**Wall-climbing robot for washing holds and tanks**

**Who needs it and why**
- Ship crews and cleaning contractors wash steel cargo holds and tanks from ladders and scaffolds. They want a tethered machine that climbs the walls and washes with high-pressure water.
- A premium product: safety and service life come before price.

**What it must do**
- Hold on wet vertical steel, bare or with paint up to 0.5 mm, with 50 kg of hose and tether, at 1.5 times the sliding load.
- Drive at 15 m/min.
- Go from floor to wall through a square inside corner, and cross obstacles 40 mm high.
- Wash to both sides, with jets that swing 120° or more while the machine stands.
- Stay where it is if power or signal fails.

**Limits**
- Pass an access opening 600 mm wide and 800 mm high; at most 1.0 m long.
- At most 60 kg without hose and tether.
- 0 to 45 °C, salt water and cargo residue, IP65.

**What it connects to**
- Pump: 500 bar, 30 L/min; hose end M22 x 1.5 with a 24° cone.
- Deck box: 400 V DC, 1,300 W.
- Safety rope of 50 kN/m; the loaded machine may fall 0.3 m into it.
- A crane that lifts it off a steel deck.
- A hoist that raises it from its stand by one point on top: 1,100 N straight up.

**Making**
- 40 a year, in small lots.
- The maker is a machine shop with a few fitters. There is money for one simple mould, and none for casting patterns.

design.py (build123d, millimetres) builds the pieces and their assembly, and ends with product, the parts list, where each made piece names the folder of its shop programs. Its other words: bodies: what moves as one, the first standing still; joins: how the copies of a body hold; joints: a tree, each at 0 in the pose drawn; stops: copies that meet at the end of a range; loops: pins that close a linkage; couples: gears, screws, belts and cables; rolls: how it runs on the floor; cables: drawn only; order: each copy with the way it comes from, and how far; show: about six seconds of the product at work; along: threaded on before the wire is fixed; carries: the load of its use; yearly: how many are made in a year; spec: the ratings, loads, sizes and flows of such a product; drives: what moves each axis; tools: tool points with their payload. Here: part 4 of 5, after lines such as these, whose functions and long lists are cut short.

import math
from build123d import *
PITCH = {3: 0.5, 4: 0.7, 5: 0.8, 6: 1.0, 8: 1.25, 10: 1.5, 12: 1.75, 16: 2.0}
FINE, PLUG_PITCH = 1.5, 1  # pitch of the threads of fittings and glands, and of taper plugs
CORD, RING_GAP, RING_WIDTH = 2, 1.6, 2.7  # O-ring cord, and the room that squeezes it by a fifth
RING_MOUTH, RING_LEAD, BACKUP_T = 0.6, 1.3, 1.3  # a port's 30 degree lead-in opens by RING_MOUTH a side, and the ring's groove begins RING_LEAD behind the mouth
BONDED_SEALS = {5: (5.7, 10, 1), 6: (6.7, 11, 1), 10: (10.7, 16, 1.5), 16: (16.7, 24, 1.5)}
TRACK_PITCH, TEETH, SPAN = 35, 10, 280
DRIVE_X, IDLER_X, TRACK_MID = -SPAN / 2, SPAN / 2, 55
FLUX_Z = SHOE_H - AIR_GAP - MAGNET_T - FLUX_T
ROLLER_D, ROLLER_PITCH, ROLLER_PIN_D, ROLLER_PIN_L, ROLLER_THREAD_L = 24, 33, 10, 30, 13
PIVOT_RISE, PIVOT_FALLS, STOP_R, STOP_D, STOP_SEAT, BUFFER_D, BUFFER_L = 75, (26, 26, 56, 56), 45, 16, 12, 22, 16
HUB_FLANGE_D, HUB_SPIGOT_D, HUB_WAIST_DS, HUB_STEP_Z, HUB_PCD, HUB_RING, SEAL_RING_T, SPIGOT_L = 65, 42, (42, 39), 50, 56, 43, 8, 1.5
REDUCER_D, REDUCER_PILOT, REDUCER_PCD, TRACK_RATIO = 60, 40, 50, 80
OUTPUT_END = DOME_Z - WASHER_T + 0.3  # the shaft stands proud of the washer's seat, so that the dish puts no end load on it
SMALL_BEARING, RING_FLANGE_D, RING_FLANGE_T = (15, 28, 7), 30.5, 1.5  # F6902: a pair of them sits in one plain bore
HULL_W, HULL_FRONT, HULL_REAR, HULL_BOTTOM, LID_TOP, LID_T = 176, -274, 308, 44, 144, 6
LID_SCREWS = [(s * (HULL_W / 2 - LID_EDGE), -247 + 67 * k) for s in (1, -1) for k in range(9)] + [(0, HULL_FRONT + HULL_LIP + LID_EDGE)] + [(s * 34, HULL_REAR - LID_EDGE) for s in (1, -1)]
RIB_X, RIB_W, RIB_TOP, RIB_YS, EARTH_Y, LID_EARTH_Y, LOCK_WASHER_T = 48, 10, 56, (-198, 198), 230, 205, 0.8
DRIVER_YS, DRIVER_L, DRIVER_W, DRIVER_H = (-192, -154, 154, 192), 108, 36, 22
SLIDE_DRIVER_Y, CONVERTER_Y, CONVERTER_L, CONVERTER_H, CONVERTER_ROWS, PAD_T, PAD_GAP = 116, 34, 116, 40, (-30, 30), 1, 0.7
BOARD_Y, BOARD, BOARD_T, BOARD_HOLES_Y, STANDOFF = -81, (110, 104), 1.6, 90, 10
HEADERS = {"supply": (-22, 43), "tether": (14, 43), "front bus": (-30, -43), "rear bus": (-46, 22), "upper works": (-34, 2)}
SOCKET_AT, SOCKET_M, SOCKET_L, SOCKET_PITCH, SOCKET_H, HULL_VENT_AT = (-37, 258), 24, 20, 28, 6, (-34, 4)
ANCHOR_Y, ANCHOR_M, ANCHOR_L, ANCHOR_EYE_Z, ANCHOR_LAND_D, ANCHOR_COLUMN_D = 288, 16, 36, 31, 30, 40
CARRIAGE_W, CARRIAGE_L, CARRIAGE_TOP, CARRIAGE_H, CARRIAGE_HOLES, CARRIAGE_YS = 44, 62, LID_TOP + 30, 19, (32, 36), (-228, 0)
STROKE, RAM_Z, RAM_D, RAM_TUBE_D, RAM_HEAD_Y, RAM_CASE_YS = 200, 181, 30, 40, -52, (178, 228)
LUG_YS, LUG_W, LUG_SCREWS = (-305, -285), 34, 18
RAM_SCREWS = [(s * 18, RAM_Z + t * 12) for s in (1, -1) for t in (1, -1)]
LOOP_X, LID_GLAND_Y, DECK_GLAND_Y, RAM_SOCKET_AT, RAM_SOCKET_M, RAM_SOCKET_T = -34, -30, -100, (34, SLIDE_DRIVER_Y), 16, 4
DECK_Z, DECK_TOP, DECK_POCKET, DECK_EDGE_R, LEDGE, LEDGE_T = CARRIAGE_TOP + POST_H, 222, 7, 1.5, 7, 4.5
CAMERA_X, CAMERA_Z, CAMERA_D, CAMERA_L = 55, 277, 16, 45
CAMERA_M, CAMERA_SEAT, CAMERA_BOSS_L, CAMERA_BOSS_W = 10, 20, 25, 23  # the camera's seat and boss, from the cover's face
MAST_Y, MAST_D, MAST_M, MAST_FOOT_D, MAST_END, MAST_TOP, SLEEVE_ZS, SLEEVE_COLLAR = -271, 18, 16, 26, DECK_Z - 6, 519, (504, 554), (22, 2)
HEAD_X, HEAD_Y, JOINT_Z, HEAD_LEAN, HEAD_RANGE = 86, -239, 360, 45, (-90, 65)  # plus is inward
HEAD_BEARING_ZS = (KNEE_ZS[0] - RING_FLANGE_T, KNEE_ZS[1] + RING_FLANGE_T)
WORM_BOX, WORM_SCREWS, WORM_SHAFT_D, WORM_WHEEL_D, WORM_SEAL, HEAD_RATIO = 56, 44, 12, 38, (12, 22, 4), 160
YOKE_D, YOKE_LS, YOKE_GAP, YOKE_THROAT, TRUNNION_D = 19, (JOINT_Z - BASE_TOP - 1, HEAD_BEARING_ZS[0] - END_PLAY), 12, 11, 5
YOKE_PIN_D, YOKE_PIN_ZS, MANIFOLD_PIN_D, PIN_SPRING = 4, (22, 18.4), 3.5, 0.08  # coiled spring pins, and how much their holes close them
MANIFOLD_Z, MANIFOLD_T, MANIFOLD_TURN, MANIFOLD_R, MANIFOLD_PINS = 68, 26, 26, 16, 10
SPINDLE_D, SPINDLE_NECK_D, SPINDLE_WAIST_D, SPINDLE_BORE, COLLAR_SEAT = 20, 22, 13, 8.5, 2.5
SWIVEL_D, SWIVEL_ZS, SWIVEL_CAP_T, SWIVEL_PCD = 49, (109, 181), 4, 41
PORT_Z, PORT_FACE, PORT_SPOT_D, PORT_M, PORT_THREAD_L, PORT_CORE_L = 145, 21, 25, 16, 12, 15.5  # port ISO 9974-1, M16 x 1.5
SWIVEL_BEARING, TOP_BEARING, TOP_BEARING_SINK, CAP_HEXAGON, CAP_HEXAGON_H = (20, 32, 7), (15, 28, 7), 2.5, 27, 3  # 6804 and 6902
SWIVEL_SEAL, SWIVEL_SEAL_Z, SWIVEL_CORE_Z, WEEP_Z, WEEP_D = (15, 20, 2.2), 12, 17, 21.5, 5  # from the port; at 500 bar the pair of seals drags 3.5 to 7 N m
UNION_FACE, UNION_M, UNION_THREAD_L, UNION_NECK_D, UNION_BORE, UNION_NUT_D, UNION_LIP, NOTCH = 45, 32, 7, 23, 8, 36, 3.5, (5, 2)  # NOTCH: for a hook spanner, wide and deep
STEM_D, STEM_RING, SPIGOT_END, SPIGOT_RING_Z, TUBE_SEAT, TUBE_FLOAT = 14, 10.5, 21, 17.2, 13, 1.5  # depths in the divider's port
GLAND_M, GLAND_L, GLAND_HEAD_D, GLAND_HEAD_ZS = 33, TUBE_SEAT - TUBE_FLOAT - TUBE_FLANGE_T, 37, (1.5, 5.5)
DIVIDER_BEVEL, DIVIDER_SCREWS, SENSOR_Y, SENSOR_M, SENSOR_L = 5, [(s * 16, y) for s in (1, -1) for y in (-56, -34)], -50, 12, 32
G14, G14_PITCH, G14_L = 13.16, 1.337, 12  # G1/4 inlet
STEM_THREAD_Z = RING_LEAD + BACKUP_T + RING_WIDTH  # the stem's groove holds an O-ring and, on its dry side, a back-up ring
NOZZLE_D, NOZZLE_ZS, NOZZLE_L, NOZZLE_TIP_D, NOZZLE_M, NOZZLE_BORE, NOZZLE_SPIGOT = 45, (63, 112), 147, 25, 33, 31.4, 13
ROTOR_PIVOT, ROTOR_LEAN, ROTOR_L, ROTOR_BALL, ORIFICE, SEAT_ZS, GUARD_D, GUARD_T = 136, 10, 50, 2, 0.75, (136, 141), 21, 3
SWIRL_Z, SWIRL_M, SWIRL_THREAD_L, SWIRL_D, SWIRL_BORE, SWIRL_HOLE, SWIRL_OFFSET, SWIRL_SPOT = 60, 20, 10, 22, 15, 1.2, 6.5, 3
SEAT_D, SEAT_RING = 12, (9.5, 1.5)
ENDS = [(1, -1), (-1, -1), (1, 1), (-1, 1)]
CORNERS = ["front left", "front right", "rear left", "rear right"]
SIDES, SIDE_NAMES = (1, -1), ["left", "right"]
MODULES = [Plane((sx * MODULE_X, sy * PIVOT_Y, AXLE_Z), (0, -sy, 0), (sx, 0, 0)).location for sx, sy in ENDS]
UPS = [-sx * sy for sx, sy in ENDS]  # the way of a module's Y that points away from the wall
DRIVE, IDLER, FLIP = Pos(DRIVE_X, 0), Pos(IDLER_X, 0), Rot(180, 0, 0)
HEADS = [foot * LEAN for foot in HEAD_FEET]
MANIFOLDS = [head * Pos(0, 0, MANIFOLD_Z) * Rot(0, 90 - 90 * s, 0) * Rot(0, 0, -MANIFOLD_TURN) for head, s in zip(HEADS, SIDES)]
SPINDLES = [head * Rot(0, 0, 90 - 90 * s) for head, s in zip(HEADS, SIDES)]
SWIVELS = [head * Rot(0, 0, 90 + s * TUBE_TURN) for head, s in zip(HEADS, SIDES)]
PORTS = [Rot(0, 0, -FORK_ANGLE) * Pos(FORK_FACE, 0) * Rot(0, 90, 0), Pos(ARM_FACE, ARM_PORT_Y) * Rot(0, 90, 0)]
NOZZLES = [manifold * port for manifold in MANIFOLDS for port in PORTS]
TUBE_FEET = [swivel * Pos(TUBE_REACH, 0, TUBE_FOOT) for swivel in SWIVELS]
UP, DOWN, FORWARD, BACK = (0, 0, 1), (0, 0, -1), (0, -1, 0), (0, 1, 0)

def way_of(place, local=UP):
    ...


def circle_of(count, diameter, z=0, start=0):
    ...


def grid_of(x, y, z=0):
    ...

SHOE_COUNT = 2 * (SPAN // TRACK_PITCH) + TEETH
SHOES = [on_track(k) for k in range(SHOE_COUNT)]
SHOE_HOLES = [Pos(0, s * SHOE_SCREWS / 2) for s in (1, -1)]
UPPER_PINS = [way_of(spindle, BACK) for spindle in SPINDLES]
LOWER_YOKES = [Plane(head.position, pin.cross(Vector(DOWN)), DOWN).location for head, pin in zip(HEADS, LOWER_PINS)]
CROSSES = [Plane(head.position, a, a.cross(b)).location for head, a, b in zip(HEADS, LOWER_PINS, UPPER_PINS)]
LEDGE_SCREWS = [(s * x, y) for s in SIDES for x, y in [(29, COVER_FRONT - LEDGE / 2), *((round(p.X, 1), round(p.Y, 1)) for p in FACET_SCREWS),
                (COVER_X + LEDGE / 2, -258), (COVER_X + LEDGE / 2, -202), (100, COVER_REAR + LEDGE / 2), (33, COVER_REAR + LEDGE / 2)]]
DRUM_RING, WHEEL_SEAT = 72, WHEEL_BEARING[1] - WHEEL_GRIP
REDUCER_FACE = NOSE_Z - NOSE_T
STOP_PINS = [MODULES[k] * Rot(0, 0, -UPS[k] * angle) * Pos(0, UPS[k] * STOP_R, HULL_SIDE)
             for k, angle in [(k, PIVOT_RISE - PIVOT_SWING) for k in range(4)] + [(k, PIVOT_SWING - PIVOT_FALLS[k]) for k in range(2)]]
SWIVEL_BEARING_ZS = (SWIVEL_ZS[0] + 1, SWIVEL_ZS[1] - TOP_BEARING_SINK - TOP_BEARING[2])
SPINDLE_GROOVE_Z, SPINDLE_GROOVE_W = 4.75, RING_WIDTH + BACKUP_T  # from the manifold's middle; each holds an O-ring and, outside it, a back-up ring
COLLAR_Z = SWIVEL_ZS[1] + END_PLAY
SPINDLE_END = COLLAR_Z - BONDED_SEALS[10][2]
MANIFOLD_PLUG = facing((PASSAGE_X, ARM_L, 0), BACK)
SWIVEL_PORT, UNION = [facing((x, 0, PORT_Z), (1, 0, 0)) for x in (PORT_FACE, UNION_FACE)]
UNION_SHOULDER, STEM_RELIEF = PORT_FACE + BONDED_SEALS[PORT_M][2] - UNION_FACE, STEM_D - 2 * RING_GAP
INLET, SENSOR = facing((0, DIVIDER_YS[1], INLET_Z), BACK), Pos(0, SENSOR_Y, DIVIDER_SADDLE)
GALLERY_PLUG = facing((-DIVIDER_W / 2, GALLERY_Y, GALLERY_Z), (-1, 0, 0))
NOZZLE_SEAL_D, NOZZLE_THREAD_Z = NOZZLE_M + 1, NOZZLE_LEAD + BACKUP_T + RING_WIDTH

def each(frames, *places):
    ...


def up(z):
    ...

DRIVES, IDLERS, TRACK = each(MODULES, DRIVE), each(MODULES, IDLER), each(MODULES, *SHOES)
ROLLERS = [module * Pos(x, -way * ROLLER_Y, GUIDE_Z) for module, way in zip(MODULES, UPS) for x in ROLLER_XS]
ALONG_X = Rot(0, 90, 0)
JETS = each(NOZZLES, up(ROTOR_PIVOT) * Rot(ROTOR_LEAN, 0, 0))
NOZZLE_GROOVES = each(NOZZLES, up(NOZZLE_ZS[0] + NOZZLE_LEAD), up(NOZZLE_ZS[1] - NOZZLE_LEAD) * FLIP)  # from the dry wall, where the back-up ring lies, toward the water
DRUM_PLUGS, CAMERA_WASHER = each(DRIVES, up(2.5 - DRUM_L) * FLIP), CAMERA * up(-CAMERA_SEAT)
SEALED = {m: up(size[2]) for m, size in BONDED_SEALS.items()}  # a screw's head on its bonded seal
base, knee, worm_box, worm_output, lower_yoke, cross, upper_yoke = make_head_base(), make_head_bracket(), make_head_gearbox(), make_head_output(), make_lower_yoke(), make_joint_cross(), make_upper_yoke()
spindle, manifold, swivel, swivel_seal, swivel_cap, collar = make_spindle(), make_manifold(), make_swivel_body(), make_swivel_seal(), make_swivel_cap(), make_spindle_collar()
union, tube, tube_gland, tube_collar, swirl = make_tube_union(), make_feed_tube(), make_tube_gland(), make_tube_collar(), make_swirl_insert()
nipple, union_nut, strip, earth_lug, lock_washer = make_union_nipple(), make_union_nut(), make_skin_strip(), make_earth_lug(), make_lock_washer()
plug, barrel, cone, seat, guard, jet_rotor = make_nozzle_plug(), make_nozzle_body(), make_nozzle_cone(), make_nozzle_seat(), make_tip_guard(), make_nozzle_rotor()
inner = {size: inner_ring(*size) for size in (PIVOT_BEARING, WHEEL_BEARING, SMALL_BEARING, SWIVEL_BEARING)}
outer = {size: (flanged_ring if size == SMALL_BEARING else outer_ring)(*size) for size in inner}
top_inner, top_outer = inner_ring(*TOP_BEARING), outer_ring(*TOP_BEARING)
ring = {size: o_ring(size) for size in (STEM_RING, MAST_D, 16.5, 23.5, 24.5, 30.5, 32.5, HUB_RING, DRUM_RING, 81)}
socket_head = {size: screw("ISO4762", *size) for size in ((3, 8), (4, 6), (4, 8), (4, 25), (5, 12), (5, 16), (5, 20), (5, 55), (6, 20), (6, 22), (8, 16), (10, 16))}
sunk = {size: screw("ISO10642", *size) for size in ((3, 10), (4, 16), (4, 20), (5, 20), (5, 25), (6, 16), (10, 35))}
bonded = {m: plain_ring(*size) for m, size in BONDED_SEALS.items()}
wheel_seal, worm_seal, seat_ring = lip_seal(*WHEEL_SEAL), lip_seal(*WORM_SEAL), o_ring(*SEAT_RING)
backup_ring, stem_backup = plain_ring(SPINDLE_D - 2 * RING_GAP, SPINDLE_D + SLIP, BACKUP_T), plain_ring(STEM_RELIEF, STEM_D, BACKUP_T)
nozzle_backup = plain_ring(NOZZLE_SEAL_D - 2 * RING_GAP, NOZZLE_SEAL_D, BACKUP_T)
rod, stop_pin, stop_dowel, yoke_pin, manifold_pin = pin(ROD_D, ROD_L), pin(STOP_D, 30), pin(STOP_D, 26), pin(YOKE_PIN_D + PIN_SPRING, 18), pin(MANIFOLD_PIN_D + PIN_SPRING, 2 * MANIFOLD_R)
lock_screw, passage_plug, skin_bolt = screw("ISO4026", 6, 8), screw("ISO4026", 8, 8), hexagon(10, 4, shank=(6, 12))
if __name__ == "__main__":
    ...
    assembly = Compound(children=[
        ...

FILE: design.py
        *[p * inner[SMALL_BEARING] for p in each(HEADS, up(HEAD_BEARING_ZS[0]), up(HEAD_BEARING_ZS[1]) * FLIP)],  # Head bearing inner
        *[p * outer[SMALL_BEARING] for p in each(HEADS, up(HEAD_BEARING_ZS[0]), up(HEAD_BEARING_ZS[1]) * FLIP)],  # Head bearing outer
        *[p * lower_yoke for p in LOWER_YOKES],  # Lower yoke
        *[p * cross for p in CROSSES],  # Joint cross
        *[p * upper_yoke for p in SPINDLES],  # Upper yoke
        *[p * Pos(-9, 0, z) * ALONG_X * yoke_pin for places, z in zip((LOWER_YOKES, SPINDLES), YOKE_PIN_ZS) for p in places],  # Yoke pin
        *[p * spindle for p in SPINDLES],  # Spindle
        *[p * up(MANIFOLD_Z + s * (SPINDLE_GROOVE_Z - BACKUP_T / 2)) * ring[16.5] for p in SPINDLES for s in SIDES],  # Spindle O ring
        *[p * up(MANIFOLD_Z + s * (SPINDLE_GROOVE_Z + RING_WIDTH / 2) - BACKUP_T / 2) * backup_ring for p in SPINDLES for s in SIDES],  # Backup ring
        *[p * manifold for p in MANIFOLDS],  # Manifold
        *[p * Pos(-MANIFOLD_R, 0, MANIFOLD_Z - MANIFOLD_PINS) * ALONG_X * manifold_pin for p in SPINDLES],  # Manifold pin
        *[p * MANIFOLD_PLUG * passage_plug for p in MANIFOLDS],  # Passage plug
        *[p * swivel for p in SWIVELS],  # Swivel body
        *[p * up(PORT_Z + s * SWIVEL_SEAL_Z) * swivel_seal for p in SWIVELS for s in SIDES],  # Swivel seal
        *[p * up(SWIVEL_BEARING_ZS[0]) * inner[SWIVEL_BEARING] for p in SWIVELS],  # Swivel bearing inner
        *[p * up(SWIVEL_BEARING_ZS[0]) * outer[SWIVEL_BEARING] for p in SWIVELS],  # Swivel bearing outer
        *[p * up(SWIVEL_BEARING_ZS[1]) * top_inner for p in SWIVELS],  # Top bearing inner
        *[p * up(SWIVEL_BEARING_ZS[1]) * top_outer for p in SWIVELS],  # Top bearing outer
        *[p * up(SWIVEL_ZS[1]) * swivel_cap for p in SWIVELS],  # Swivel cap
        *[p * sunk[3, 10] for p in each(SWIVELS, *circle_of(6, SWIVEL_PCD, SWIVEL_ZS[1] + SWIVEL_CAP_T, 30))],  # Swivel cap screw
        *[p * up(COLLAR_Z) * collar for p in SPINDLES],  # Spindle collar
        *[p * bonded[10] for p in each(SPINDLES, up(SPINDLE_END), up(COLLAR_Z + COLLAR_SEAT)) + [CAMERA_WASHER]],  # Bonded washer M10
        *[p * up(COLLAR_Z + COLLAR_SEAT) * SEALED[10] * socket_head[10, 16] for p in SPINDLES],  # Collar screw
        *[p * SWIVEL_PORT * bonded[PORT_M] for p in SWIVELS],  # Bonded washer M16
        *[p * UNION * union for p in SWIVELS],  # Tube union
        *[p * UNION * up(-RING_GAP / 2) * ring[STEM_RING] for p in SWIVELS],  # Union O ring
        *[p * UNION * nipple for p in SWIVELS],  # Union nipple
        *[p * UNION * union_nut for p in SWIVELS],  # Union nut
        *[p * tube for p in SWIVELS],  # Feed tube
        *[p * tube_gland for p in TUBE_FEET],  # Tube gland
        *[p * tube_collar for p in TUBE_FEET],  # Tube collar
        *[p * up(-SPIGOT_RING_Z - BACKUP_T / 2) * ring[STEM_RING] for p in TUBE_FEET],  # Tube O ring
        *[p * up(-SPIGOT_RING_Z + (RING_WIDTH - BACKUP_T) / 2) * stem_backup for p in TUBE_FEET],  # Tube backup ring
        *[p * plug for p in NOZZLES],  # Nozzle plug
        *[p * up(RING_WIDTH / 2 - STEM_THREAD_Z) * ring[STEM_RING] for p in NOZZLES],  # Stem O ring
        *[p * up(-RING_LEAD - BACKUP_T) * stem_backup for p in NOZZLES],  # Stem backup ring
        *[p * up(SWIRL_Z) * swirl for p in NOZZLES],  # Swirl insert
        *[p * barrel for p in NOZZLES],  # Nozzle body
        *[p * up(BACKUP_T + RING_WIDTH / 2) * ring[30.5] for p in NOZZLE_GROOVES],  # Nozzle O ring
        *[p * nozzle_backup for p in NOZZLE_GROOVES],  # Nozzle backup ring
        *[p * cone for p in NOZZLES],  # Nozzle cone
        *[p * seat for p in NOZZLES],  # Nozzle seat
        *[p * up(sum(SEAT_ZS) / 2) * seat_ring for p in NOZZLES],  # Seat O ring
        *[p * up(NOZZLE_L - GUARD_T) * guard for p in NOZZLES],  # Tip guard
        *[p * jet_rotor for p in JETS],  # Nozzle rotor
    ])


# ---- The product
def xyz(v):
    return [round(c, 4) for c in v]


def at(place, *local):
    return xyz((place * Pos(*local)).position if local else place.position)


def way(place, local=UP):
    return xyz(way_of(place, local))


def names(piece, k=0, count=1):
    """The k-th set of so many copies of a piece."""
    return [f"{piece}-{k * count + n + 1}" for n in range(count)]


def sets(k, counts):
    return [copy for piece, count in counts.items() for copy in names(piece, k, count)]


def one(piece, k=0):
    return f"{piece}-{k + 1}"


def made(material, finish, **more):
    return {"material": material, "finish": finish, **more}


def bought(name, finish=None, material=None, grams=None, **more):
    return {"bought": name, **{k: v for k, v in (("finish", finish), ("material", material), ("grams", grams)) if v}, **more}


def thread(place, d, depth, male=False, pitch=None, start=0):
    return {"male": male, "d": d, "pitch": pitch or PITCH[d], "from": at(place, 0, 0, -start), "to": at(place, 0, 0, -depth)}


ALU, HARD_ALU, STAINLESS, HERE = "aluminium 6061-T6", "aluminium 7075-T6", "stainless steel 316", Location()
STRONG_STAINLESS = "stainless steel 420"  # bar that is sold quenched and tempered, QT800, with a yield of 600
SATIN, STEEL, GREY, BLACK = "aluminium", "stainless steel", "#6d737c paint", "black rubber"
DARK = "#2b2d33 anodised"  # hard anodising, dyed black
TRACK_DRIVE = f"planetary gearbox motor size 60, brushless 48 V 250 W 0.8 N m, 4500 rpm top speed, reducer {TRACK_RATIO}:1 with splined shaft, incremental encoder, spring brake 0.8 N m with a push release at the rear, IP67"
HEAD_DRIVE = f"worm gear motor, brushless 48 V 40 W 1500 rpm, {HEAD_RATIO}:1 self-locking, absolute encoder"
ACTUATOR = f"electric linear actuator 48 V 60 W, {STROKE} stroke, 1500 N, self-locking screw, absolute encoder, IP67"
LINEAR_GUIDE = "profile rail guide size 20, aluminium body with stainless raceways"
JOINT = f"universal joint {YOKE_D} x {sum(YOKE_LS):.0f}, hardened stainless with plain bushes, 25 N m, for 45 degrees"
BEARINGS = {  # the size, and the grams of the inner and the outer ring
    "Pivot": ("ball bearing 6805, 25 x 37 x 7", 8, 14), "Swivel": ("ball bearing 6804, 20 x 32 x 7", 6, 12), "Sprocket": ("ball bearing 6813 C3, 65 x 85 x 10", 46, 80),
    "Top": ("ball bearing 6902, 15 x 28 x 7", 6, 10), "Idler": ("flanged ball bearing F6902, 15 x 28 x 7", 6, 11), "Head": ("flanged ball bearing F6902, 15 x 28 x 7", 6, 11)}
# All screws are A4-70 and go in with an anaerobic thread lock, which also seals those whose holes run through into the hull, the cover or a drum.
FASTENERS = {
    "Lid screw": "ISO7380 M4x16", "Unit screw with thread lock": "ISO4762 M4x8", "Earth screw": "ISO4762 M4x8", "Board screw": "ISO4762 M3x8", "Axle screw": "ISO4762 M6x22", "Stop pin": "ISO2338 16x30",
    "Stop dowel": "ISO2338 16x26", "Track guide screw": "ISO10642 M5x20", "Camera nut": "ISO4035 M10", "Skin bolt": "ISO4017 M6x12",
    "Hub screw": "ISO7380 M5x30", "End screw": "ISO10642 M6x16", "Cap screw": "ISO7380 M4x12", "Drum screw": "ISO7380 M4x30", "Drum plug": "ISO7380 M6x8",
    "Reducer screw": "ISO10642 M5x20", "Dish screw": "ISO7380 M4x16", "Tension block screw": "ISO10642 M5x20", "Jack bolt": "ISO4017 M8x70", "Jack nut": "ISO4035 M8",
    "Lock screw": "ISO4026 M6x8", "Guide rod": "ISO2338 12x60", "Disc screw with thread lock": "ISO4762 M8x16", "Shoe screw": "ISO10642 M3x10", "Rail screw": "ISO4762 M5x16",
    "Post screw": "ISO4762 M5x55", "Bracket screw": "ISO4762 M5x16", "Actuator screw": "ISO4762 M5x20", "Lug screw": "ISO4762 M6x20", "Rod screw": "ISO10642 M10x35",
    "Cover screw": "ISO7380 M3x12", "Enclosure screw": "ISO10642 M4x20", "Deck screw with thread lock": "ISO4762 M4x6", "Enclosure lid screw": "ISO4762 M4x25",
    "Divider screw": "ISO4762 M5x12", "Stay screw": "ISO4762 M5x16", "Gearmotor screw": "ISO10642 M4x16", "Base bolt": "ISO4762 M6x22", "Head bracket screw": "ISO10642 M5x25",
    "Swivel cap screw": "ISO10642 M3x10", "Collar screw": "ISO4762 M10x16"}
O_RINGS = {"Spigot": 23.5, "Pivot": 32.5, "Hub": HUB_RING, "Drum": DRUM_RING, "Housing": DRUM_RING, "Dish": 81, "Washer": 24.5, "Mast": MAST_D}
WATER_RINGS = {"Spindle": (16.5, CORD), "Stem": (STEM_RING, CORD), "Nozzle": (30.5, CORD), "Tube": (STEM_RING, CORD), "Union": (STEM_RING, CORD), "Seat": SEAT_RING}
NOZZLE_THREAD = dict(d=NOZZLE_M, depth=NOZZLE_SPIGOT, pitch=FINE, start=NOZZLE_THREAD_Z)

pieces = {
    "Hull": made(ALU, SATIN), "Hull lid": made(ALU, SATIN), "Hull gasket": made("rubber NBR", BLACK),
    "Controller board": made("FR4", "green"),
    "Pivot axle": made(STRONG_STAINLESS, STEEL),
    "Track guide": made(ALU, DARK), "Seal ring": made(ALU, SATIN), "Pivot hub": made(ALU, SATIN), "Pivot cap": made(ALU, SATIN),
    "End washer": made(ALU, SATIN), "Side plate": made(ALU, GREY), "Mirrored side plate": made(ALU, GREY),
    "Skin": made("aluminium 5052-H32", GREY), "Skin strip": made("aluminium 5052-H32", GREY),
    "Drum": made(ALU, SATIN), "Rear drum": made(ALU, SATIN), "Drive housing": made(ALU, SATIN), "Retainer": made(ALU, SATIN), "Sprocket": made(ALU, SATIN), "Sprocket dish": made(HARD_ALU, SATIN),
    "End ring": made(ALU, SATIN), "Tension block": made(ALU, SATIN), "Idler slider": made(ALU, GREY), "Idler axle": made(HARD_ALU, SATIN), "Idler disc": made(ALU, SATIN),
    "Roller": made(ALU, SATIN), "Shoe": made("rubber NBR", BLACK), "Bearing spacer": made(ALU, SATIN), "Flux plate": made("mild steel S235", "zinc steel"),
    "Post": made(ALU, SATIN), "Side bracket": made(ALU, SATIN), "Rear bracket": made(ALU, SATIN), "Lug": made(ALU, SATIN),
    "Deck": made(ALU, SATIN, threads=[thread(Pos(0, MAST_Y, DECK_TOP), MAST_M, DECK_TOP - DECK_Z, pitch=FINE)]), "Cover gasket": made("rubber NBR", BLACK), "Front cover": made(ALU, SATIN),
    "Enclosure gasket": made("rubber NBR", BLACK), "Rear enclosure": made(ALU, "#1f5cb4 paint"), "Enclosure lid": made(ALU, SATIN),
    "Divider": made(STAINLESS, STEEL, threads=[thread(foot, GLAND_M, TUBE_SEAT - 2 * FINE, pitch=FINE) for foot in TUBE_FEET]),
    "Inlet stay": made(ALU, SATIN), "Tube gland": made(STRONG_STAINLESS, STEEL, threads=[thread(HERE, GLAND_M, GLAND_L, True, FINE, 2 - GLAND_HEAD_ZS[0])]),
    "Tube collar": made(STAINLESS, STEEL), "Union nipple": made(STAINLESS, STEEL), "Union nut": made(STRONG_STAINLESS, STEEL, threads=[thread(HERE, UNION_M, UNION_THREAD_L, pitch=FINE)]),
    "Tube union": made(STRONG_STAINLESS, STEEL, threads=[thread(HERE, UNION_M, UNION_THREAD_L, True, FINE), thread(up(UNION_SHOULDER), PORT_M, PORT_THREAD_L, True, FINE, 2.5)]),
    "Mast": made("alloy steel 42CrMo4", "chrome", threads=[thread(up(DECK_TOP), MAST_M, DECK_TOP - MAST_END, True, FINE, 2.5), thread(up(SLEEVE_ZS[0]) * FLIP, MAST_D, MAST_TOP - SLEEVE_ZS[0], True, FINE)]),
    "Mast foot": made(ALU, SATIN), "Mast sleeve": made(STAINLESS, STEEL, threads=[thread(up(SLEEVE_ZS[0]) * FLIP, MAST_D, MAST_TOP - SLEEVE_ZS[0], pitch=FINE)]),
    "Head base": made(ALU, SATIN), "Head bracket": made(ALU, "#4a5260 anodised"), "Spindle": made(STRONG_STAINLESS, STEEL),
    "Manifold": made(STAINLESS, STEEL, threads=[thread(port, G14, G14_L + 1, pitch=G14_PITCH, start=STEM_THREAD_Z) for port in PORTS]),
    "Swivel body": made(STAINLESS, STEEL, threads=[thread(SWIVEL_PORT, PORT_M, PORT_THREAD_L, pitch=FINE)]), "Swivel cap": made(ALU, SATIN), "Spindle collar": made(STAINLESS, STEEL),
    "Feed tube": made(STAINLESS, STEEL),
    "Swirl insert": made(STAINLESS, STEEL, threads=[thread(HERE, SWIRL_M, SWIRL_THREAD_L, True, FINE, 2.5)]),
    "Nozzle plug": made(STRONG_STAINLESS, STEEL, threads=[thread(up(SWIRL_Z), SWIRL_M, SWIRL_THREAD_L + 2.5, pitch=FINE), thread(HERE, G14, G14_L, True, G14_PITCH, STEM_THREAD_Z),
                                                          thread(up(NOZZLE_ZS[0]) * FLIP, male=True, **NOZZLE_THREAD)]),

    "Nozzle body": made(STRONG_STAINLESS, "#cfc3a0 paint", threads=[thread(up(NOZZLE_ZS[0]) * FLIP, **NOZZLE_THREAD), thread(up(NOZZLE_ZS[1]), **NOZZLE_THREAD)]),
    "Nozzle cone": made(STRONG_STAINLESS, STEEL, threads=[thread(up(NOZZLE_ZS[1]), male=True, **NOZZLE_THREAD)]),
    "Tip guard": made(ALU, DARK)}
for name, piece in pieces.items():
    piece["folder"] = name.lower().replace(" ", "_")
pieces |= {name: bought(size, STEEL) for name, size in FASTENERS.items()}
pieces |= {f"{name} O ring": bought(f"ORING {size}x{CORD}", BLACK, "rubber NBR") for name, size in O_RINGS.items()}
pieces |= {f"{name} O ring": bought(f"O-ring {d} x {cord}, NBR 90 Shore A", BLACK, "rubber NBR", round(0.003 * (d + cord) * cord ** 2, 2)) for name, (d, cord) in WATER_RINGS.items()}
pieces |= {f"{name} bearing {ring}": bought(f"sealed stainless {size}", STEEL, "stainless steel 420", g) for name, (size, *grams) in BEARINGS.items() for ring, g in zip(("inner", "outer"), grams)}
pieces |= {f"Bonded washer M{m}": bought(f"bonded sealing washer M{m}, {d} x {outside} x {t}, stainless with NBR lip", STEEL, STAINLESS) for m, (d, outside, t) in BONDED_SEALS.items()}
pieces |= {f"{name} plug": bought(f"taper plug DIN 906 M{m} x 1, stainless", STEEL, STAINLESS, threads=[thread(HERE, m, 8, True, PLUG_PITCH)]) for name, m in (("Gallery", 10), ("Passage", 8))}
pieces |= {
    "Mast nut": bought(f"lock nut M{MAST_M} x 1.5, 22 across flats and 5 high, stainless", STEEL, STAINLESS, 9, threads=[thread(up(5), MAST_M, 5, pitch=FINE)]),
    "Anchor eye": bought(f"swivel eye bolt M{ANCHOR_M} x {ANCHOR_L}, forged duplex stainless, 1 t in all directions", STEEL, STAINLESS, 250, threads=[thread(HERE, ANCHOR_M, ANCHOR_L, True)]),
    "Tube backup ring": bought("back-up ring 10.8 x 14 x 1.3, split, PTFE", "white plastic", "PTFE", 0.2, flexible=True),
    "Stem backup ring": bought("back-up ring 10.8 x 14 x 1.3, split, PTFE", "white plastic", "PTFE", 0.2, flexible=True),
    "Backup ring": bought("back-up ring 16.8 x 20 x 1.3, split, PTFE", "white plastic", "PTFE", 0.3, flexible=True),
    "Nozzle backup ring": bought("back-up ring 30.8 x 34 x 1.3, split, PTFE", "white plastic", "PTFE", 0.5, flexible=True),
    "Circlip": bought("retaining ring DIN 471 25 x 1.2, stainless", STEEL, "stainless spring steel 301", 2, flexible=True),
    "Pivot sensor": bought("magnetic angle sensor 19 x 14, absolute, potted, 5 V, IP67", "black plastic", "PBT-GF30", 8),
    "Sensor magnet": bought("NdFeB disc magnet 6 x 3, magnetised across, nickel plated", "nickel", "NdFeB", 0.6),
    "Thermal pad": bought("self-adhesive thermal gap pad 80 x 114 x 1, 3 W/(m K)", "#8a8f96 plastic", "silicone", 25),
    "Yoke pin": bought("coiled spring pin ISO 8750 4 x 18, stainless", STEEL, "stainless spring steel 301", 1.2),
    "Manifold pin": bought("coiled spring pin ISO 8750 3.5 x 32, stainless", STEEL, "stainless spring steel 301", 1.6),
    "Sprocket seal": bought("radial shaft seal 70 x 85 x 8", BLACK, "rubber NBR", 18),
    "Head shaft seal": bought("radial shaft seal 12 x 22 x 4", BLACK, "rubber NBR", 3),
    "Swivel seal": bought("rotary glide ring seal 15 x 20 x 2.2, carbon-filled PTFE on an NBR O-ring, for slow swivels to 600 bar", BLACK, "rubber NBR", 0.5),
    "Track motor stator": bought(TRACK_DRIVE, "blackened steel", "electrical steel M270-35A", 340),
    "Track motor rotor": bought(TRACK_DRIVE, STEEL, "steel C45", 150),
    "Track brake": bought(TRACK_DRIVE, "zinc steel", "mild steel S235", 130),
    "Track encoder": bought(TRACK_DRIVE, "black plastic", "PBT-GF30", 15),
    "Track reducer": bought(TRACK_DRIVE, "blackened steel", "alloy steel 42CrMo4", 520, threads=[thread(p, 5, 12) for p in circle_of(8, REDUCER_PCD, REDUCER_FACE)]),
    "Track reducer output": bought(TRACK_DRIVE, STEEL, "alloy steel 42CrMo4", 420, threads=[thread(up(OUTPUT_END), 6, 14)]),
    "Roller pin": bought("shoulder screw ISO 7379 10 x 30 M8, stainless", STEEL, STAINLESS, 33, threads=[thread(HERE, 8, ROLLER_THREAD_L, True)]),
    "Roller bush": bought("flanged plain bearing 10 x 12 x 10, polymer", "black plastic", "acetal (POM)", 0.6),
    "Buffer": bought("polyurethane buffer sleeve 16 x 22 x 16", "#8a8f96 plastic", "TPU", 4),
    "Track band": bought("steel-cord polyurethane track belt 110 x 4, 26 pitches of 35, with cross bars, stainless drive frames in its windows, polymer-sleeved guide studs and pin joint", "#7f8794 plastic", "TPU", 890,
                         threads=[thread(shoe * hole * up(FLUX_Z), 3, FLUX_Z) for shoe in SHOES for hole in SHOE_HOLES]),
    "Magnet": bought("NdFeB N42 two-pole bar magnet in a welded stainless can, 104 x 22 x 3.5, with countersunk bushes, blackened", "#22252b paint", "NdFeB", 57),
    "Track driver": bought("servo driver 48 V 10 A, 20 A peak, with CAN, supply current limit, two-channel safe torque off, brake output and second encoder input", "black paint", ALU, 110),
    "Slide driver": bought("servo driver 48 V 4 A with CAN and two-channel safe torque off", "black paint", ALU, 90),
    "Head driver": bought("servo driver 48 V 4 A with CAN and two-channel safe torque off", "black paint", ALU, 90),
    "Video link": bought("video and sensor line transmitter 12 V 3 W", "black paint", ALU, 80),
    "Converter": bought("isolated converter 400 V DC to 48 V 1300 W, input and six outputs fused, 250 W brake chopper, base-plate cooled", SATIN, ALU, 850),
    "Earth lug": bought("ring terminal M4 for 1.5 mm2", "zinc steel", "copper", 1),
    "Lock washer": bought("toothed lock washer DIN 6798 A 4.3", STEEL, STAINLESS, 0.2),
    "Axle grommet": bought("closed rubber cable grommet 19 with retaining bead, for cables of 7 and 3", BLACK, "rubber EPDM", 4),
    "Standoff": bought("hexagon spacer M3 x 10, male and female", "brass", "brass C360", 2, threads=[thread(HERE, 3, 6, True), thread(up(STANDOFF), 3, STANDOFF)]),
    "Tether socket": bought("keyed hybrid bulkhead socket M24, 400 V 10 A and 10 signals, IP68", STEEL, STAINLESS, 80, threads=[thread(HERE, SOCKET_M, 9, True, FINE)]),
    "Vent": bought("membrane breather vent M12, IP68", STEEL, ALU, 25, threads=[thread(HERE, 12, 5, True, FINE)]),
    "Elbow gland": bought("elbow cable gland M12, IP68", "black plastic", "PA6", 8, threads=[thread(HERE, 12, 6, True, FINE)]),
    "Gland": bought("GLAND M12"),
    "Actuator socket": bought("hybrid bulkhead socket M12 on an M16 mount, 48 V 4 A and 4 signals, IP68", STEEL, STAINLESS, 20,
                              threads=[thread(HERE, RAM_SOCKET_M, LID_T + 2, True, FINE), thread(up(RAM_SOCKET_T), 12, 7, pitch=PLUG_PITCH)]),
    "Actuator plug": bought("hybrid cable plug M12, 48 V 4 A and 4 signals, IP68", "#d8dadd plastic", "PA6", 10, threads=[thread(HERE, 12, 6, True, PLUG_PITCH)]),
    "Rail": bought(LINEAR_GUIDE, SATIN, ALU, 570), "Carriage": bought(LINEAR_GUIDE, SATIN, ALU, 150, threads=[thread(p, 5, 9) for p in grid_of(*CARRIAGE_HOLES, CARRIAGE_TOP - LID_TOP)]),
    "Slide actuator": bought(ACTUATOR, "#2b2f38 paint", ALU, 850, threads=[thread(Pos(x, RAM_Z - z, RAM_CASE_YS[1]), 5, 12) for x, z in RAM_SCREWS]),
    "Slide actuator rod": bought(ACTUATOR, "#3c4048 paint", ALU, 220, threads=[thread(up(LUG_YS[1]) * FLIP, 10, 18)]),
    "Camera": bought("panel-mount bullet camera 16 x 42 with an M10 tail, 12 V 1 W, IP68", "black paint", ALU, 25, threads=[thread(HERE, CAMERA_M, CAMERA_L, True, start=CAMERA_SEAT)]),
    "Conduit": bought("rubber cable grommet 20 x 16", BLACK, "rubber EPDM", 3),
    "Water inlet": bought("line strainer M16 x 1.5 with captive seal to M22 x 1.5 with cone, 800 bar", STEEL, STAINLESS, 230, threads=[thread(HERE, 16, 11, True, FINE)]),
    "Pressure sensor": bought("pressure sensor 1000 bar, M12 x 1.5 with captive seal, 12 V, 4 to 20 mA, IP68", STEEL, STAINLESS, 50, threads=[thread(HERE, SENSOR_M, 9, True, FINE)]),
    "Head gearmotor": bought(HEAD_DRIVE, "black paint", ALU, 520, threads=[thread(p, 4, 10) for p in grid_of(WORM_SCREWS, WORM_SCREWS)]),
    "Head gearmotor output": bought(HEAD_DRIVE, STEEL, STAINLESS, 170),
    "Lower yoke": bought(JOINT, STEEL, "stainless steel 420", 35), "Joint cross": bought(JOINT, STEEL, "stainless steel 420", 7), "Upper yoke": bought(JOINT, STEEL, "stainless steel 420", 27),
    "Nozzle rotor": bought(f"rotor for a rotor nozzle, stainless with tungsten carbide ball tip and orifice {ORIFICE}, 600 bar", STEEL, STAINLESS, 23),
    "Nozzle seat": bought("tungsten carbide rotor seat 12 x 5", "blackened steel", "tungsten carbide", 6)}

bodies, joints, joins, stops, couples, loops, drives, order = {"hull": []}, [], [], [], [], [], [], []


def hinge(name, on, moves, place, local=UP, **more):
    joints.append({"name": name, "type": "hinge", "on": on, "moves": moves, "at": at(place), "axis": way(place, local), **more})


def join(kind, firsts, seconds):
    joins.extend([a, seconds[k * len(seconds) // len(firsts)], kind] for k, a in enumerate(firsts))


def put(copies, place=HERE, local=UP, travel=40):
    return {"put": copies if isinstance(copies, list) else [copies], "from": way(place, local), "travel": travel}


def laid(copies, how="opened"):
    return {"put": copies, "in_place": how}


def bearing(name, n):
    return [one(f"{name} bearing inner", n), one(f"{name} bearing outer", n)]


def group(name, *steps):
    return {"group": name, "steps": list(steps)}


X_WAY, MINUS_X = (1, 0, 0), (-1, 0, 0)
PLATES = [one("Side plate" if up_way > 0 else "Mirrored side plate", k // 2) for k, up_way in enumerate(UPS)]
DRUMS = names("Drum", 0, 2) + names("Rear drum", 0, 2)
MOTOR_PARTS = {"Track motor stator": 1, "Track brake": 1, "Track encoder": 1, "Track reducer": 1}
for k, (corner, m, (sx, sy)) in enumerate(zip(CORNERS, MODULES, ENDS)):
    module, drive, idler, motor = f"{corner} module", f"{corner} track", f"{corner} idler", f"{corner} motor"
    plug_washer, (skin_ring, plate_ring, cap_ring) = one("Bonded washer M6", 18 + k), names("Hub O ring", k, 3)
    bodies[module] = [PLATES[k], DRUMS[k], plug_washer] + sets(k, {
        "Skin": 1, "Skin strip": 1, "Skin bolt": 2, "Hub O ring": 3, "Housing O ring": 1, "Stop dowel": 2, "Track guide": 1, "Track guide screw": 6, "Pivot hub": 1, "Seal ring": 1, "Hub screw": 4, "Pivot bearing outer": 2, "Pivot cap": 1, "Cap screw": 4,
        "Sensor magnet": 1, "Drum O ring": 1, "Drum screw": 8, "Drum plug": 1, "Drive housing": 1, **MOTOR_PARTS, "Retainer": 1, "Reducer screw": 8, "Sprocket bearing inner": 2, "Bearing spacer": 1,
        "Tension block": 1, "Tension block screw": 4, "Jack bolt": 1, "Jack nut": 1, "Lock screw": 1, "Idler slider": 1, "Guide rod": 2, "Idler bearing outer": 2, "Roller pin": 6, "Track band": 1,
        "Shoe": SHOE_COUNT, "Flux plate": SHOE_COUNT, "Magnet": SHOE_COUNT, "Shoe screw": 2 * SHOE_COUNT})
    bodies[drive] = sets(k, {"Track reducer output": 1, "Sprocket": 1, "Sprocket bearing outer": 2, "Sprocket seal": 1, "Sprocket dish": 1, "Dish O ring": 1, "End ring": 1, "Dish screw": TEETH,
                             "End washer": 1, "Washer O ring": 1, "End screw": 1})
    bodies[motor] = names("Track motor rotor", k)
    bodies[idler] = sets(k, {"Idler axle": 1, "Idler disc": 2, "Disc screw with thread lock": 2, "Idler bearing inner": 2})
    across = (0, 0, sx)  # world +x, so that a positive turn drives forward
    # The wall turns a pivot, and its sensor tells the controller: when a front module passes 25 degrees, the tracks wait until the deck is drawn back, and the deck stays back until it is down.
    # Should a module be forced further with the deck forward, its shoes land on the deck's rounded rim at 32 degrees, which keeps them off the cover.
    low, high = -PIVOT_FALLS[k], PIVOT_RISE
    hinge(f"{corner} pivot", "hull", module, m * up(TRACK_MID), (0, 0, -UPS[k]), range=[low, high], holds_by="load", **({"after": {"slide": STROKE}} if sy < 0 else {}))
    buffers = one("Buffer", k), one("Buffer", k + 4 if sy < 0 else k)
    stops += [{"joint": f"{corner} pivot", "at": end, "between": pair} for end, *pair in zip((high, low), names("Stop dowel", k, 2), buffers)]
    hinge(drive, module, drive, DRIVES[k] * up(TRACK_MID), across)
    hinge(motor, module, motor, DRIVES[k], across)
    hinge(idler, module, idler, IDLERS[k] * up(TRACK_MID), across)
    couples += [{"follows": motor, "drive": drive, "ratio": TRACK_RATIO, "between": [one("Track motor rotor", k), one("Track reducer output", k)], "unit": True},
                {"follows": idler, "drive": drive, "between": [one("Idler disc", 2 * k), one("Sprocket", k)], "belt": one("Track band", k)}]
    # 0.8 N m x 80 x 0.85; the peak is the reducer's limit. A turn on the spot on a painted wall asks 47 N m when it is wet and 98 on the roughest; on dry bare steel the robot turns in an arc.
    drives.append({"joint": drive, "by": [one("Track motor stator", k), one("Track motor rotor", k)], "rated": 54, "peak": 105, "speed": 324, "brake": True})
    for n in range(6):
        bodies[f"{corner} roller {n + 1}"] = sets(6 * k + n, {"Roller": 1, "Roller bush": 2})
        hinge(f"{corner} roller {n + 1}", module, f"{corner} roller {n + 1}", ROLLERS[6 * k + n] * up(ROLLER_PIN_L / 2), across)
        couples.append({"follows": f"{corner} roller {n + 1}", "drive": drive, "between": [one("Roller", 6 * k + n), one("Sprocket", k)], "belt": one("Track band", k)})
        inner, outer = names("Roller bush", 6 * k + n, 2)
        order.append(group(f"{corner} roller {n + 1}", put(one("Roller", 6 * k + n)), put(inner, m, DOWN), put(outer, m), put(one("Roller pin", 6 * k + n), m, UP, 50)))
    rows = {}
    for n, shoe in enumerate(SHOES):
        rows.setdefault(tuple(way(m * shoe)), []).append(k * SHOE_COUNT + n)
    order += [
        group(f"{corner} hub", put(one("Pivot hub", k)), put(bearing("Pivot", 2 * k), m, DOWN), put(bearing("Pivot", 2 * k + 1), m), put(plate_ring, m, DOWN), put(cap_ring, m)),
        group(f"{corner} housing", put(one("Drive housing", k)), put(one("Housing O ring", k), m, DOWN)),
        group(f"{corner} sprocket", put(one("Sprocket", k)), put(bearing("Sprocket", 2 * k), m, DOWN), put(one("Bearing spacer", k), m),
              put(bearing("Sprocket", 2 * k + 1), m), put(one("Sprocket seal", k), m, DOWN)),
        group(f"{corner} idler", put(one("Idler slider", k)), put(names("Guide rod", k, 2), m, MINUS_X), put(bearing("Idler", 2 * k), m, DOWN), put(bearing("Idler", 2 * k + 1), m),
              put(one("Idler axle", k), m, UP, 90), put(one("Idler disc", 2 * k), m), put(one("Disc screw with thread lock", 2 * k), m),
              put(one("Idler disc", 2 * k + 1), m, DOWN), put(one("Disc screw with thread lock", 2 * k + 1), m, DOWN)),
        group(f"{corner} tensioner", put(one("Jack bolt", k)), put(one("Jack nut", k), m, X_WAY, 70), put(one("Tension block", k), m, X_WAY, 70)),
        group(f"{corner} axle", put(one("Pivot axle", k)), laid([one("Spigot O ring", k), one("Pivot O ring", k)]), put(one("Pivot sensor", k), m), put(one("Seal ring", k), m, UP, 110),
              put(skin_ring, m, UP, 110), put(one("Skin", k), m, UP, 110)),
        group(f"{corner} dish", put(one("Sprocket dish", k)), laid([one("Dish O ring", k)])),
        group(f"{corner} washer", put(one("End washer", k)), laid([one("Washer O ring", k)])),
        group(f"{corner} cap", put(one("Pivot cap", k)), put(one("Sensor magnet", k), m, DOWN)),
        group(module, put(PLATES[k]), put(names("Stop dowel", k, 2), m, DOWN), put(one("Track guide", k), m), put(names("Track guide screw", k, 6), m, DOWN), put(f"@{corner} hub", m),
              put(f"@{corner} tensioner", m, X_WAY, 70), put(names("Tension block screw", k, 4), m, DOWN), put(f"@{corner} housing", m),
              put(sets(k, {**MOTOR_PARTS, "Track motor rotor": 1, "Track reducer output": 1}), m, DOWN, 110), put(f"@{corner} sprocket", m, UP, 80), put(one("Retainer", k), m),
              put(names("Reducer screw", k, 8), m), put(f"@{corner} axle", m, DOWN, 110), put(names("Hub screw", k, 4), m, DOWN), put(one("Skin strip", k), m, DOWN),
              put(names("Skin bolt", k, 2), m, DOWN), put(one("Axle grommet", k), m, DOWN), laid([one("Circlip", k)]), put(f"@{corner} cap", m), put(names("Cap screw", k, 4), m),
              put(one("Drum O ring", k), m, DOWN, 60), put(DRUMS[k], m, DOWN, 60), put(names("Drum screw", k, 8), m, DOWN, 70),
              put(plug_washer, m, DOWN), put(one("Drum plug", k), m, DOWN), put(f"@{corner} dish", m), put(one("End ring", k), m), put(names("Dish screw", k, TEETH), m),
              put(f"@{corner} washer", m), put(one("End screw", k), m), put(f"@{corner} idler", m, X_WAY, 60), put(one("Lock screw", k), m),
              *[put(f"@{corner} roller {n + 1}", m, UP, 55) for n in range(6)], laid([one("Track band", k)], "wound"),
              *[{"put": [copy for n in row for copy in names(piece, n, count)], "from": list(outward), "travel": 20}
                for outward, row in rows.items() for piece, count in (("Shoe", 1), ("Flux plate", 1), ("Magnet", 1), ("Shoe screw", 2))])]
join("press", names("Pivot bearing outer", 0, 8), names("Pivot hub", 0, 4))
join("press", names("Sprocket bearing outer", 0, 8), names("Sprocket", 0, 4))
join("press", names("Sprocket seal", 0, 4), names("Sprocket", 0, 4))
join("press", names("Idler bearing outer", 0, 8), names("Idler slider", 0, 4))
join("press", names("Idler bearing inner", 0, 8), names("Idler axle", 0, 4))
join("press", names("Guide rod", 0, 8), names("Idler slider", 0, 4))
join("press", names("Roller bush", 0, 48), names("Roller", 0, 24))
join("press", names("Stop dowel", 0, 8), PLATES)
join("press", names("Stop pin", 0, 6), ["Hull-1"])
join("press", names("Buffer", 0, 6), names("Stop pin", 0, 6))
join("glue", names("Skin", 0, 4), PLATES)  # a film of flange sealant
join("glue", names("Pivot sensor", 0, 4), names("Pivot axle", 0, 4))
join("glue", names("Sensor magnet", 0, 4), names("Pivot cap", 0, 4))

bodies["upper works"] = sets(0, {
    "Carriage": 4, "Post": 2, "Side bracket": 2, "Post screw": 16, "Bonded washer M5": 16, "Bonded washer M6": 2, "Slide actuator rod": 1, "Lug": 1, "Lug screw": 2, "Rod screw": 1, "Deck": 1, "Cover gasket": 1, "Front cover": 1,
    "Cover screw": len(LEDGE_SCREWS), "Camera": 1, "Camera nut": 1, "Enclosure gasket": 2, "Rear enclosure": 1, "Enclosure screw": 6, "Conduit": 1, "Head driver": 2, "Video link": 1, "Deck screw with thread lock": 6,
    "Enclosure lid": 1, "Enclosure lid screw": 6, "Gland": 1, "Divider": 1, "Tube O ring": 2, "Divider screw": 4, "Water inlet": 1, "Inlet stay": 1, "Stay screw": 2,
    "Gallery plug": 1, "Pressure sensor": 1, "Mast": 1, "Mast nut": 1, "Mast foot": 1, "Mast O ring": 1,
    "Mast sleeve": 1, "Head gearmotor": 2, "Gearmotor screw": 8, "Head shaft seal": 2, "Head base": 2, "Base bolt": 6, "Head bracket": 2, "Head bracket screw": 4,
    "Head bearing outer": 4, "Swivel body": 2, "Swivel seal": 4, "Swivel bearing outer": 2, "Top bearing outer": 2, "Swivel cap": 2, "Swivel cap screw": 12, "Tube union": 2, "Feed tube": 2,
    "Tube gland": 2, "Tube collar": 2, "Tube backup ring": 2, "Bonded washer M16": 2, "Union O ring": 2, "Union nipple": 2, "Union nut": 2})
ROOF_WASHERS = names("Bonded washer M5", 0, 26)[20:]
bodies["upper works"] += ["Vent-2", "Elbow gland-2", "Bonded washer M10-5", *ROOF_WASHERS]
joints.append({"name": "slide", "type": "slide", "on": "hull", "moves": "upper works", "at": [0, CARRIAGE_YS[0], RAM_Z], "axis": list(BACK), "range": [0, STROKE]})
drives.append({"joint": "slide", "by": ["Slide actuator-1", "Slide actuator rod-1"], "rated": 1000, "peak": 1500, "speed": 20, "brake": True})
head_steps = []
for k, (side, h) in enumerate(zip(SIDE_NAMES, HEADS)):
    pan, cross, head = f"{side} head pan", f"{side} cross", f"{side} head"
    bodies[pan], bodies[cross] = sets(k, {"Head gearmotor output": 1, "Lower yoke": 1, "Yoke pin": 1}), names("Joint cross", k)
    bodies[head] = [one("Yoke pin", k + 2)] + sets(k, {
        "Upper yoke": 1, "Spindle": 1, "Spindle O ring": 2, "Backup ring": 2, "Head bearing inner": 2, "Swivel bearing inner": 1, "Top bearing inner": 1, "Manifold": 1, "Manifold pin": 1, "Passage plug": 1, "Spindle collar": 1,
        "Collar screw": 1, "Bonded washer M10": 2, "Nozzle plug": 2, "Swirl insert": 2, "Stem O ring": 2, "Stem backup ring": 2, "Nozzle body": 2, "Nozzle O ring": 4, "Nozzle backup ring": 4,
        "Nozzle cone": 2, "Nozzle seat": 2, "Seat O ring": 2, "Tip guard": 2})
    inward = (0, 0, -SIDES[k])
    # The driver ends the travel by the absolute encoder. Through the joint the head turns 57 degrees inward at most, and its nozzles then stay 40 clear of the other head's.
    hinge(pan, "upper works", pan, Pos(h.position), inward, range=list(HEAD_RANGE))
    hinge(cross, pan, cross, CROSSES[k], X_WAY)
    hinge(f"{side} head tilt", "upper works", head, h * up(MANIFOLD_Z), inward)  # no motor of its own: the pan turns it through the universal joint
    loops.append({"between": [cross, head], "at": xyz(h.position + UPPER_PINS[k] * (YOKE_GAP + YOKE_D) / 4), "axis": xyz(UPPER_PINS[k])})
    drives.append({"joint": pan, "by": [one("Head gearmotor", k), one("Head gearmotor output", k)], "rated": 15, "peak": 22, "speed": 30, "brake": True})
    for n in (2 * k, 2 * k + 1):
        bodies[f"jet {n + 1}"], z = names("Nozzle rotor", n), NOZZLES[n]
        hinge(f"jet spin {n + 1}", head, f"jet {n + 1}", z * up(ROTOR_PIVOT))  # the water carries the rotor round, and it also rolls about its own axis
        order.append(group(f"plug {n + 1}", put(one("Nozzle plug", n)), put(one("Swirl insert", n), z),
                           laid([one("Nozzle backup ring", 2 * n), one("Nozzle O ring", 2 * n), one("Stem backup ring", n), one("Stem O ring", n)])))
        order.append(group(f"seat {n + 1}", put(one("Nozzle seat", n)), laid([one("Seat O ring", n)])))
        order.append(group(f"nozzle {n + 1}", put(one("Nozzle cone", n)), put(f"@seat {n + 1}", z, DOWN, 50), put(one("Tip guard", n), z), laid([one("Nozzle backup ring", 2 * n + 1), one("Nozzle O ring", 2 * n + 1)]),
                           put(one("Nozzle body", n), z, DOWN), put(one("Nozzle rotor", n), z, DOWN, 90), put(f"@plug {n + 1}", z, DOWN)))
    w = SWIVELS[k]
    order += [
        group(f"{side} bracket", put(one("Head bracket", k)), put(bearing("Head", 2 * k), h, DOWN, 12),
              put(sets(k, {"Lower yoke": 1, "Joint cross": 1, "Upper yoke": 1}), HERE, BACK), put(one("Head base", k), HERE, DOWN), put(names("Head bracket screw", k, 2), HERE, DOWN)),
        group(f"{side} spindle", put(one("Spindle", k)), laid(sets(k, {"Spindle O ring": 2, "Backup ring": 2})), put(one("Manifold", k), h, DOWN, 70), put(one("Manifold pin", k), SPINDLES[k], MINUS_X),
              put(bearing("Head", 2 * k + 1), h, DOWN, 45), put(one("Passage plug", k), MANIFOLDS[k] * MANIFOLD_PLUG)),
        group(f"{side} upper end", put(one("Union nipple", k)), put(one("Union nut", k), w, X_WAY)),
        group(f"{side} lower end", put(one("Tube collar", k)), put(one("Tube gland", k), w)),
        group(f"{side} feed", put(one("Feed tube", k)), put(f"@{side} upper end", w, MINUS_X), put(f"@{side} lower end", w, DOWN)),
        group(f"{side} swivel", put(one("Swivel body", k)), laid(names("Swivel seal", k, 2)), put(bearing("Swivel", k), h, DOWN), put(bearing("Top", k), h),
              put(one("Swivel cap", k), h), put(names("Swivel cap screw", k, 6), h),
              *[put(one(piece, k), w, X_WAY) for piece in ("Bonded washer M16", "Tube union", "Union O ring")], put(f"@{side} feed", w, X_WAY), laid(sets(k, {"Tube O ring": 1, "Tube backup ring": 1})))]
    head_steps += [put(f"@{side} bracket"), put(f"@{side} spindle", h, UP, 60), put(one("Yoke pin", k), LOWER_YOKES[k], X_WAY, 20), put(one("Yoke pin", k + 2), SPINDLES[k], MINUS_X, 20),
                   put(names("Base bolt", k, 3), travel=28), put(f"@{side} swivel", h, UP, 90), put(one("Bonded washer M10", 2 * k), h), put(one("Spindle collar", k), h),
                   put(one("Bonded washer M10", 2 * k + 1), h), put(one("Collar screw", k), h),
                   *[put(f"@nozzle {n + 1}", NOZZLES[n]) for n in (2 * k, 2 * k + 1)]]
join("glue", names("Head bearing outer", 0, 4), names("Head bracket", 0, 2))  # retaining compound of medium strength, which lets go when warmed
join("press", names("Head bearing inner", 0, 4)[1::2], names("Spindle", 0, 2))  # on the bench, with a sleeve on the inner ring and the spindle's end on the anvil
join("press", names("Top bearing inner", 0, 2), names("Spindle", 0, 2))
join("press", names("Seat O ring", 0, 4), names("Nozzle cone", 0, 4))
join("press", names("Swivel bearing outer", 0, 2), names("Swivel body", 0, 2))
join("press", names("Top bearing outer", 0, 2), names("Swivel body", 0, 2))
join("press", names("Head shaft seal", 0, 2) + ["Conduit-1"], ["Front cover-1"])
join("press", names("Yoke pin", 0, 4), names("Lower yoke", 0, 2) + names("Upper yoke", 0, 2))
join("press", names("Manifold pin", 0, 2), names("Manifold", 0, 2))
join("press", names("Axle grommet", 0, 4), names("Pivot axle", 0, 4))
join("glue", names("Tip guard", 0, 4), names("Nozzle cone", 0, 4))  # retaining compound
for end in ("Union nipple", "Tube collar"):  # TIG butt welds right through the wall, polished flush with the tube and proof tested at 750 bar
    join("weld", names(end, 0, 2), names("Feed tube", 0, 2))
join("glue", ["Thermal pad-1"], ["Hull-1"])  # self-adhesive
join("glue", ["Mast foot-1"], ["Front cover-1"])  # potted, which seals it too

EARTH_PARTS = ("Lock washer", "Earth lug", "Earth screw")
order += [
    group("lid", put("Hull lid-1"), put(["Elbow gland-1", "Actuator socket-1", "Tether socket-1", "Vent-1"]), *[put(one(piece, 1), HERE, DOWN) for piece in EARTH_PARTS], put("Rear bracket-1"),
          put(names("Bonded washer M5", 4, 4), HERE, DOWN), put(names("Bracket screw", 0, 4), HERE, DOWN), put(names("Rail", 0, 2)), put(names("Rail screw", 0, 20))),
    group("cover", put("Front cover-1"), put(sets(0, {"Head gearmotor": 1, "Head gearmotor output": 1}), HERE, DOWN, 140), put(sets(1, {"Head gearmotor": 1, "Head gearmotor output": 1}), HERE, DOWN, 140),
          put(names("Gearmotor screw", 0, 8)), put(names("Head shaft seal", 0, 2), travel=50), put("Bonded washer M10-5", HERE, FORWARD), put("Camera-1", HERE, FORWARD, 60),
          put("Camera nut-1", HERE, BACK, 25), put("Mast foot-1"), laid(["Mast O ring-1"])),
    group("enclosure lid", put("Divider-1"), put("Gallery plug-1", GALLERY_PLUG), put("Water inlet-1", INLET), put("Pressure sensor-1"),
          put("Inlet stay-1", INLET, UP, 60), put("Enclosure lid-1", HERE, DOWN), put(ROOF_WASHERS, HERE, DOWN), put(names("Divider screw", 0, 4) + names("Stay screw", 0, 2), HERE, DOWN),
          put(["Vent-2", "Gland-1"])),
    group("deck", put("Deck-1"), put("Lug-1", HERE, DOWN), put(names("Bonded washer M6", 0, 2)), put(names("Lug screw", 0, 2)), put("Elbow gland-2", HERE, DOWN), put(names("Head driver", 0, 2) + ["Video link-1"]),
          put(names("Deck screw with thread lock", 0, 6)), put("Enclosure gasket-1"), put("Rear enclosure-1"), put(names("Enclosure screw", 0, 6), HERE, DOWN)),
    put("Hull-1"), *[put(f"{piece}-{n + 1}", place) for n, place in enumerate(STOP_PINS) for piece in ("Stop pin", "Buffer")]]
for k, (corner, m) in enumerate(zip(CORNERS, MODULES)):  # a module's two leads go through the hull's bore ahead of its axle
    order += [put(f"@{corner} module", m, UP, 160), put(names("Bonded washer M6", 0, 18)[2 + 4 * k:6 + 4 * k], m, DOWN), put(names("Axle screw", k, 4), m, DOWN)]
order += [put("Thermal pad-1", travel=100), put(names("Track driver", 0, 4) + ["Slide driver-1", "Converter-1"], travel=100), put(names("Unit screw with thread lock", 0, 14), travel=100),
          put(names("Standoff", 0, 4), travel=100), *[put(one(piece), travel=100) for piece in EARTH_PARTS], put("Controller board-1", travel=100),
          put(names("Board screw", 0, 4), travel=100), put("Hull gasket-1"), put("@lid"), put(names("Lid screw", 0, len(LID_SCREWS))), put("Anchor eye-1"),
          put(["Slide actuator-1", "Slide actuator rod-1"], HERE, FORWARD, 120), put(names("Actuator screw", 0, 4), HERE, BACK, 22), {"put": ["Actuator plug-1"], "path": [[0, 0, 28], [70, 0, 0]]},
          put(names("Carriage", 1, 2), HERE, FORWARD, 320), put(names("Carriage", 0, 2), HERE, FORWARD, 90), put(names("Post", 0, 2) + names("Side bracket", 0, 2)), put("@deck", travel=70),
          put(names("Bonded washer M5", 0, 16), travel=80), put(names("Post screw", 0, 16), travel=130), put("Rod screw-1", HERE, FORWARD), put("Cover gasket-1"), put("@cover", travel=100), put(names("Cover screw", 0, len(LEDGE_SCREWS)), travel=110),
          put("Conduit-1", HERE, BACK, 25), put("Enclosure gasket-2"), put("@enclosure lid"), put(names("Enclosure lid screw", 0, 6)), put("Mast-1", travel=130),
          {"put": ["Mast nut-1"], "path": [[0, 0, -6.3], [160, 0, 0]]}, put("Mast sleeve-1"), *head_steps]


def run(body, corners, radius):
    """Points and directions along a way with rounded corners."""
    spots = [Vector(c) for c in corners]
    legs = [(b - a).normalized() for a, b in zip(spots, spots[1:])]
    points = [(spots[0], legs[0])]
    for spot, before, after in zip(spots[1:], legs, legs[1:]):
        cut = radius * math.tan(math.radians(before.get_angle(after)) / 2)
        points += [(spot - before * cut, before), (spot + after * cut, after)]
    points.append((spots[-1], legs[-1]))
    return [[body, xyz(p), xyz(leg)] for k, (p, leg) in enumerate(points) if k == 0 or (p - points[k - 1][0]).length > 0.5]


def cable(d, *runs, finish=BLACK):
    return {"d": d, "finish": finish, "through": [point for body, *corners in runs for point in run(body, corners, 3.2 * d)]}


def hop(d, body, a, b, height):
    """A lead from one upright socket to another."""
    return cable(d, (body, a, (*a[:2], height), (*b[:2], height), b))


def socket(y, n, foot=RIB_TOP, height=DRIVER_H):
    return n * SOCKET_PITCH, y, foot + height + SOCKET_H


def header(name):
    x, y = HEADERS[name]
    return x, BOARD_Y + y, RIB_TOP + STANDOFF + BOARD_T


def outlet(x, row):
    return x, CONVERTER_Y + CONVERTER_ROWS[row], RIB_TOP + CONVERTER_H + SOCKET_H


def plug_in(x, y):
    return socket(y, x / SOCKET_PITCH)


# Rails. 400 V DC 3.1 A: the deck box, by the tether and its socket, to the converter; its earth contact has one wire to the hull and one to the lid. 48 V 24.2 A: the converter, by a fused lead of its own to each track driver (2 x 1.5 mm2),
# to the slide driver and to the controller board. A track driver's supply limit is set at 4.8 A, so that the peak torque, 20 A in the motor, comes at just under a quarter of the top speed: 4 x 4.8 + 1.5 + 3.5 = 24.2 A.
# The board passes 48 V 3 A to the two head drivers, and makes 12 V 1 A (video link, camera, pressure sensor, relays) and 3.3 V.
# Each track motor, its brake and its encoder hang on one hybrid lead from its driver through the pivot axle, beside the lead of the pivot's sensor; the actuator and the head motors likewise.
# The bus leads carry CAN, two channels of safe torque off and the brake supply. The stop button on the deck box opens two loops in the tether, one on the plus and one on the minus side of a force-guided relay.
# Either relay drops its channel of safe torque off and the brake supply: all drives lose their torque and the spring brakes close. A short between the loops blows a fuse,
# and the controller reads both relays back and does not start again unless both have dropped.
# The deck box opens the pump's dump valve with the stop loops, and while the deck is more than 40 back or a front module is raised, so that no jet meets a track.
(TETHER_X, TETHER_Y), TETHER_Z, LOOP_ZS = SOCKET_AT, LID_TOP - SOCKET_L, (LID_TOP + 10, DECK_Z - 10)
SUPPLY, EARTH_GREEN = outlet(-31, 1), "#7fb024 plastic"
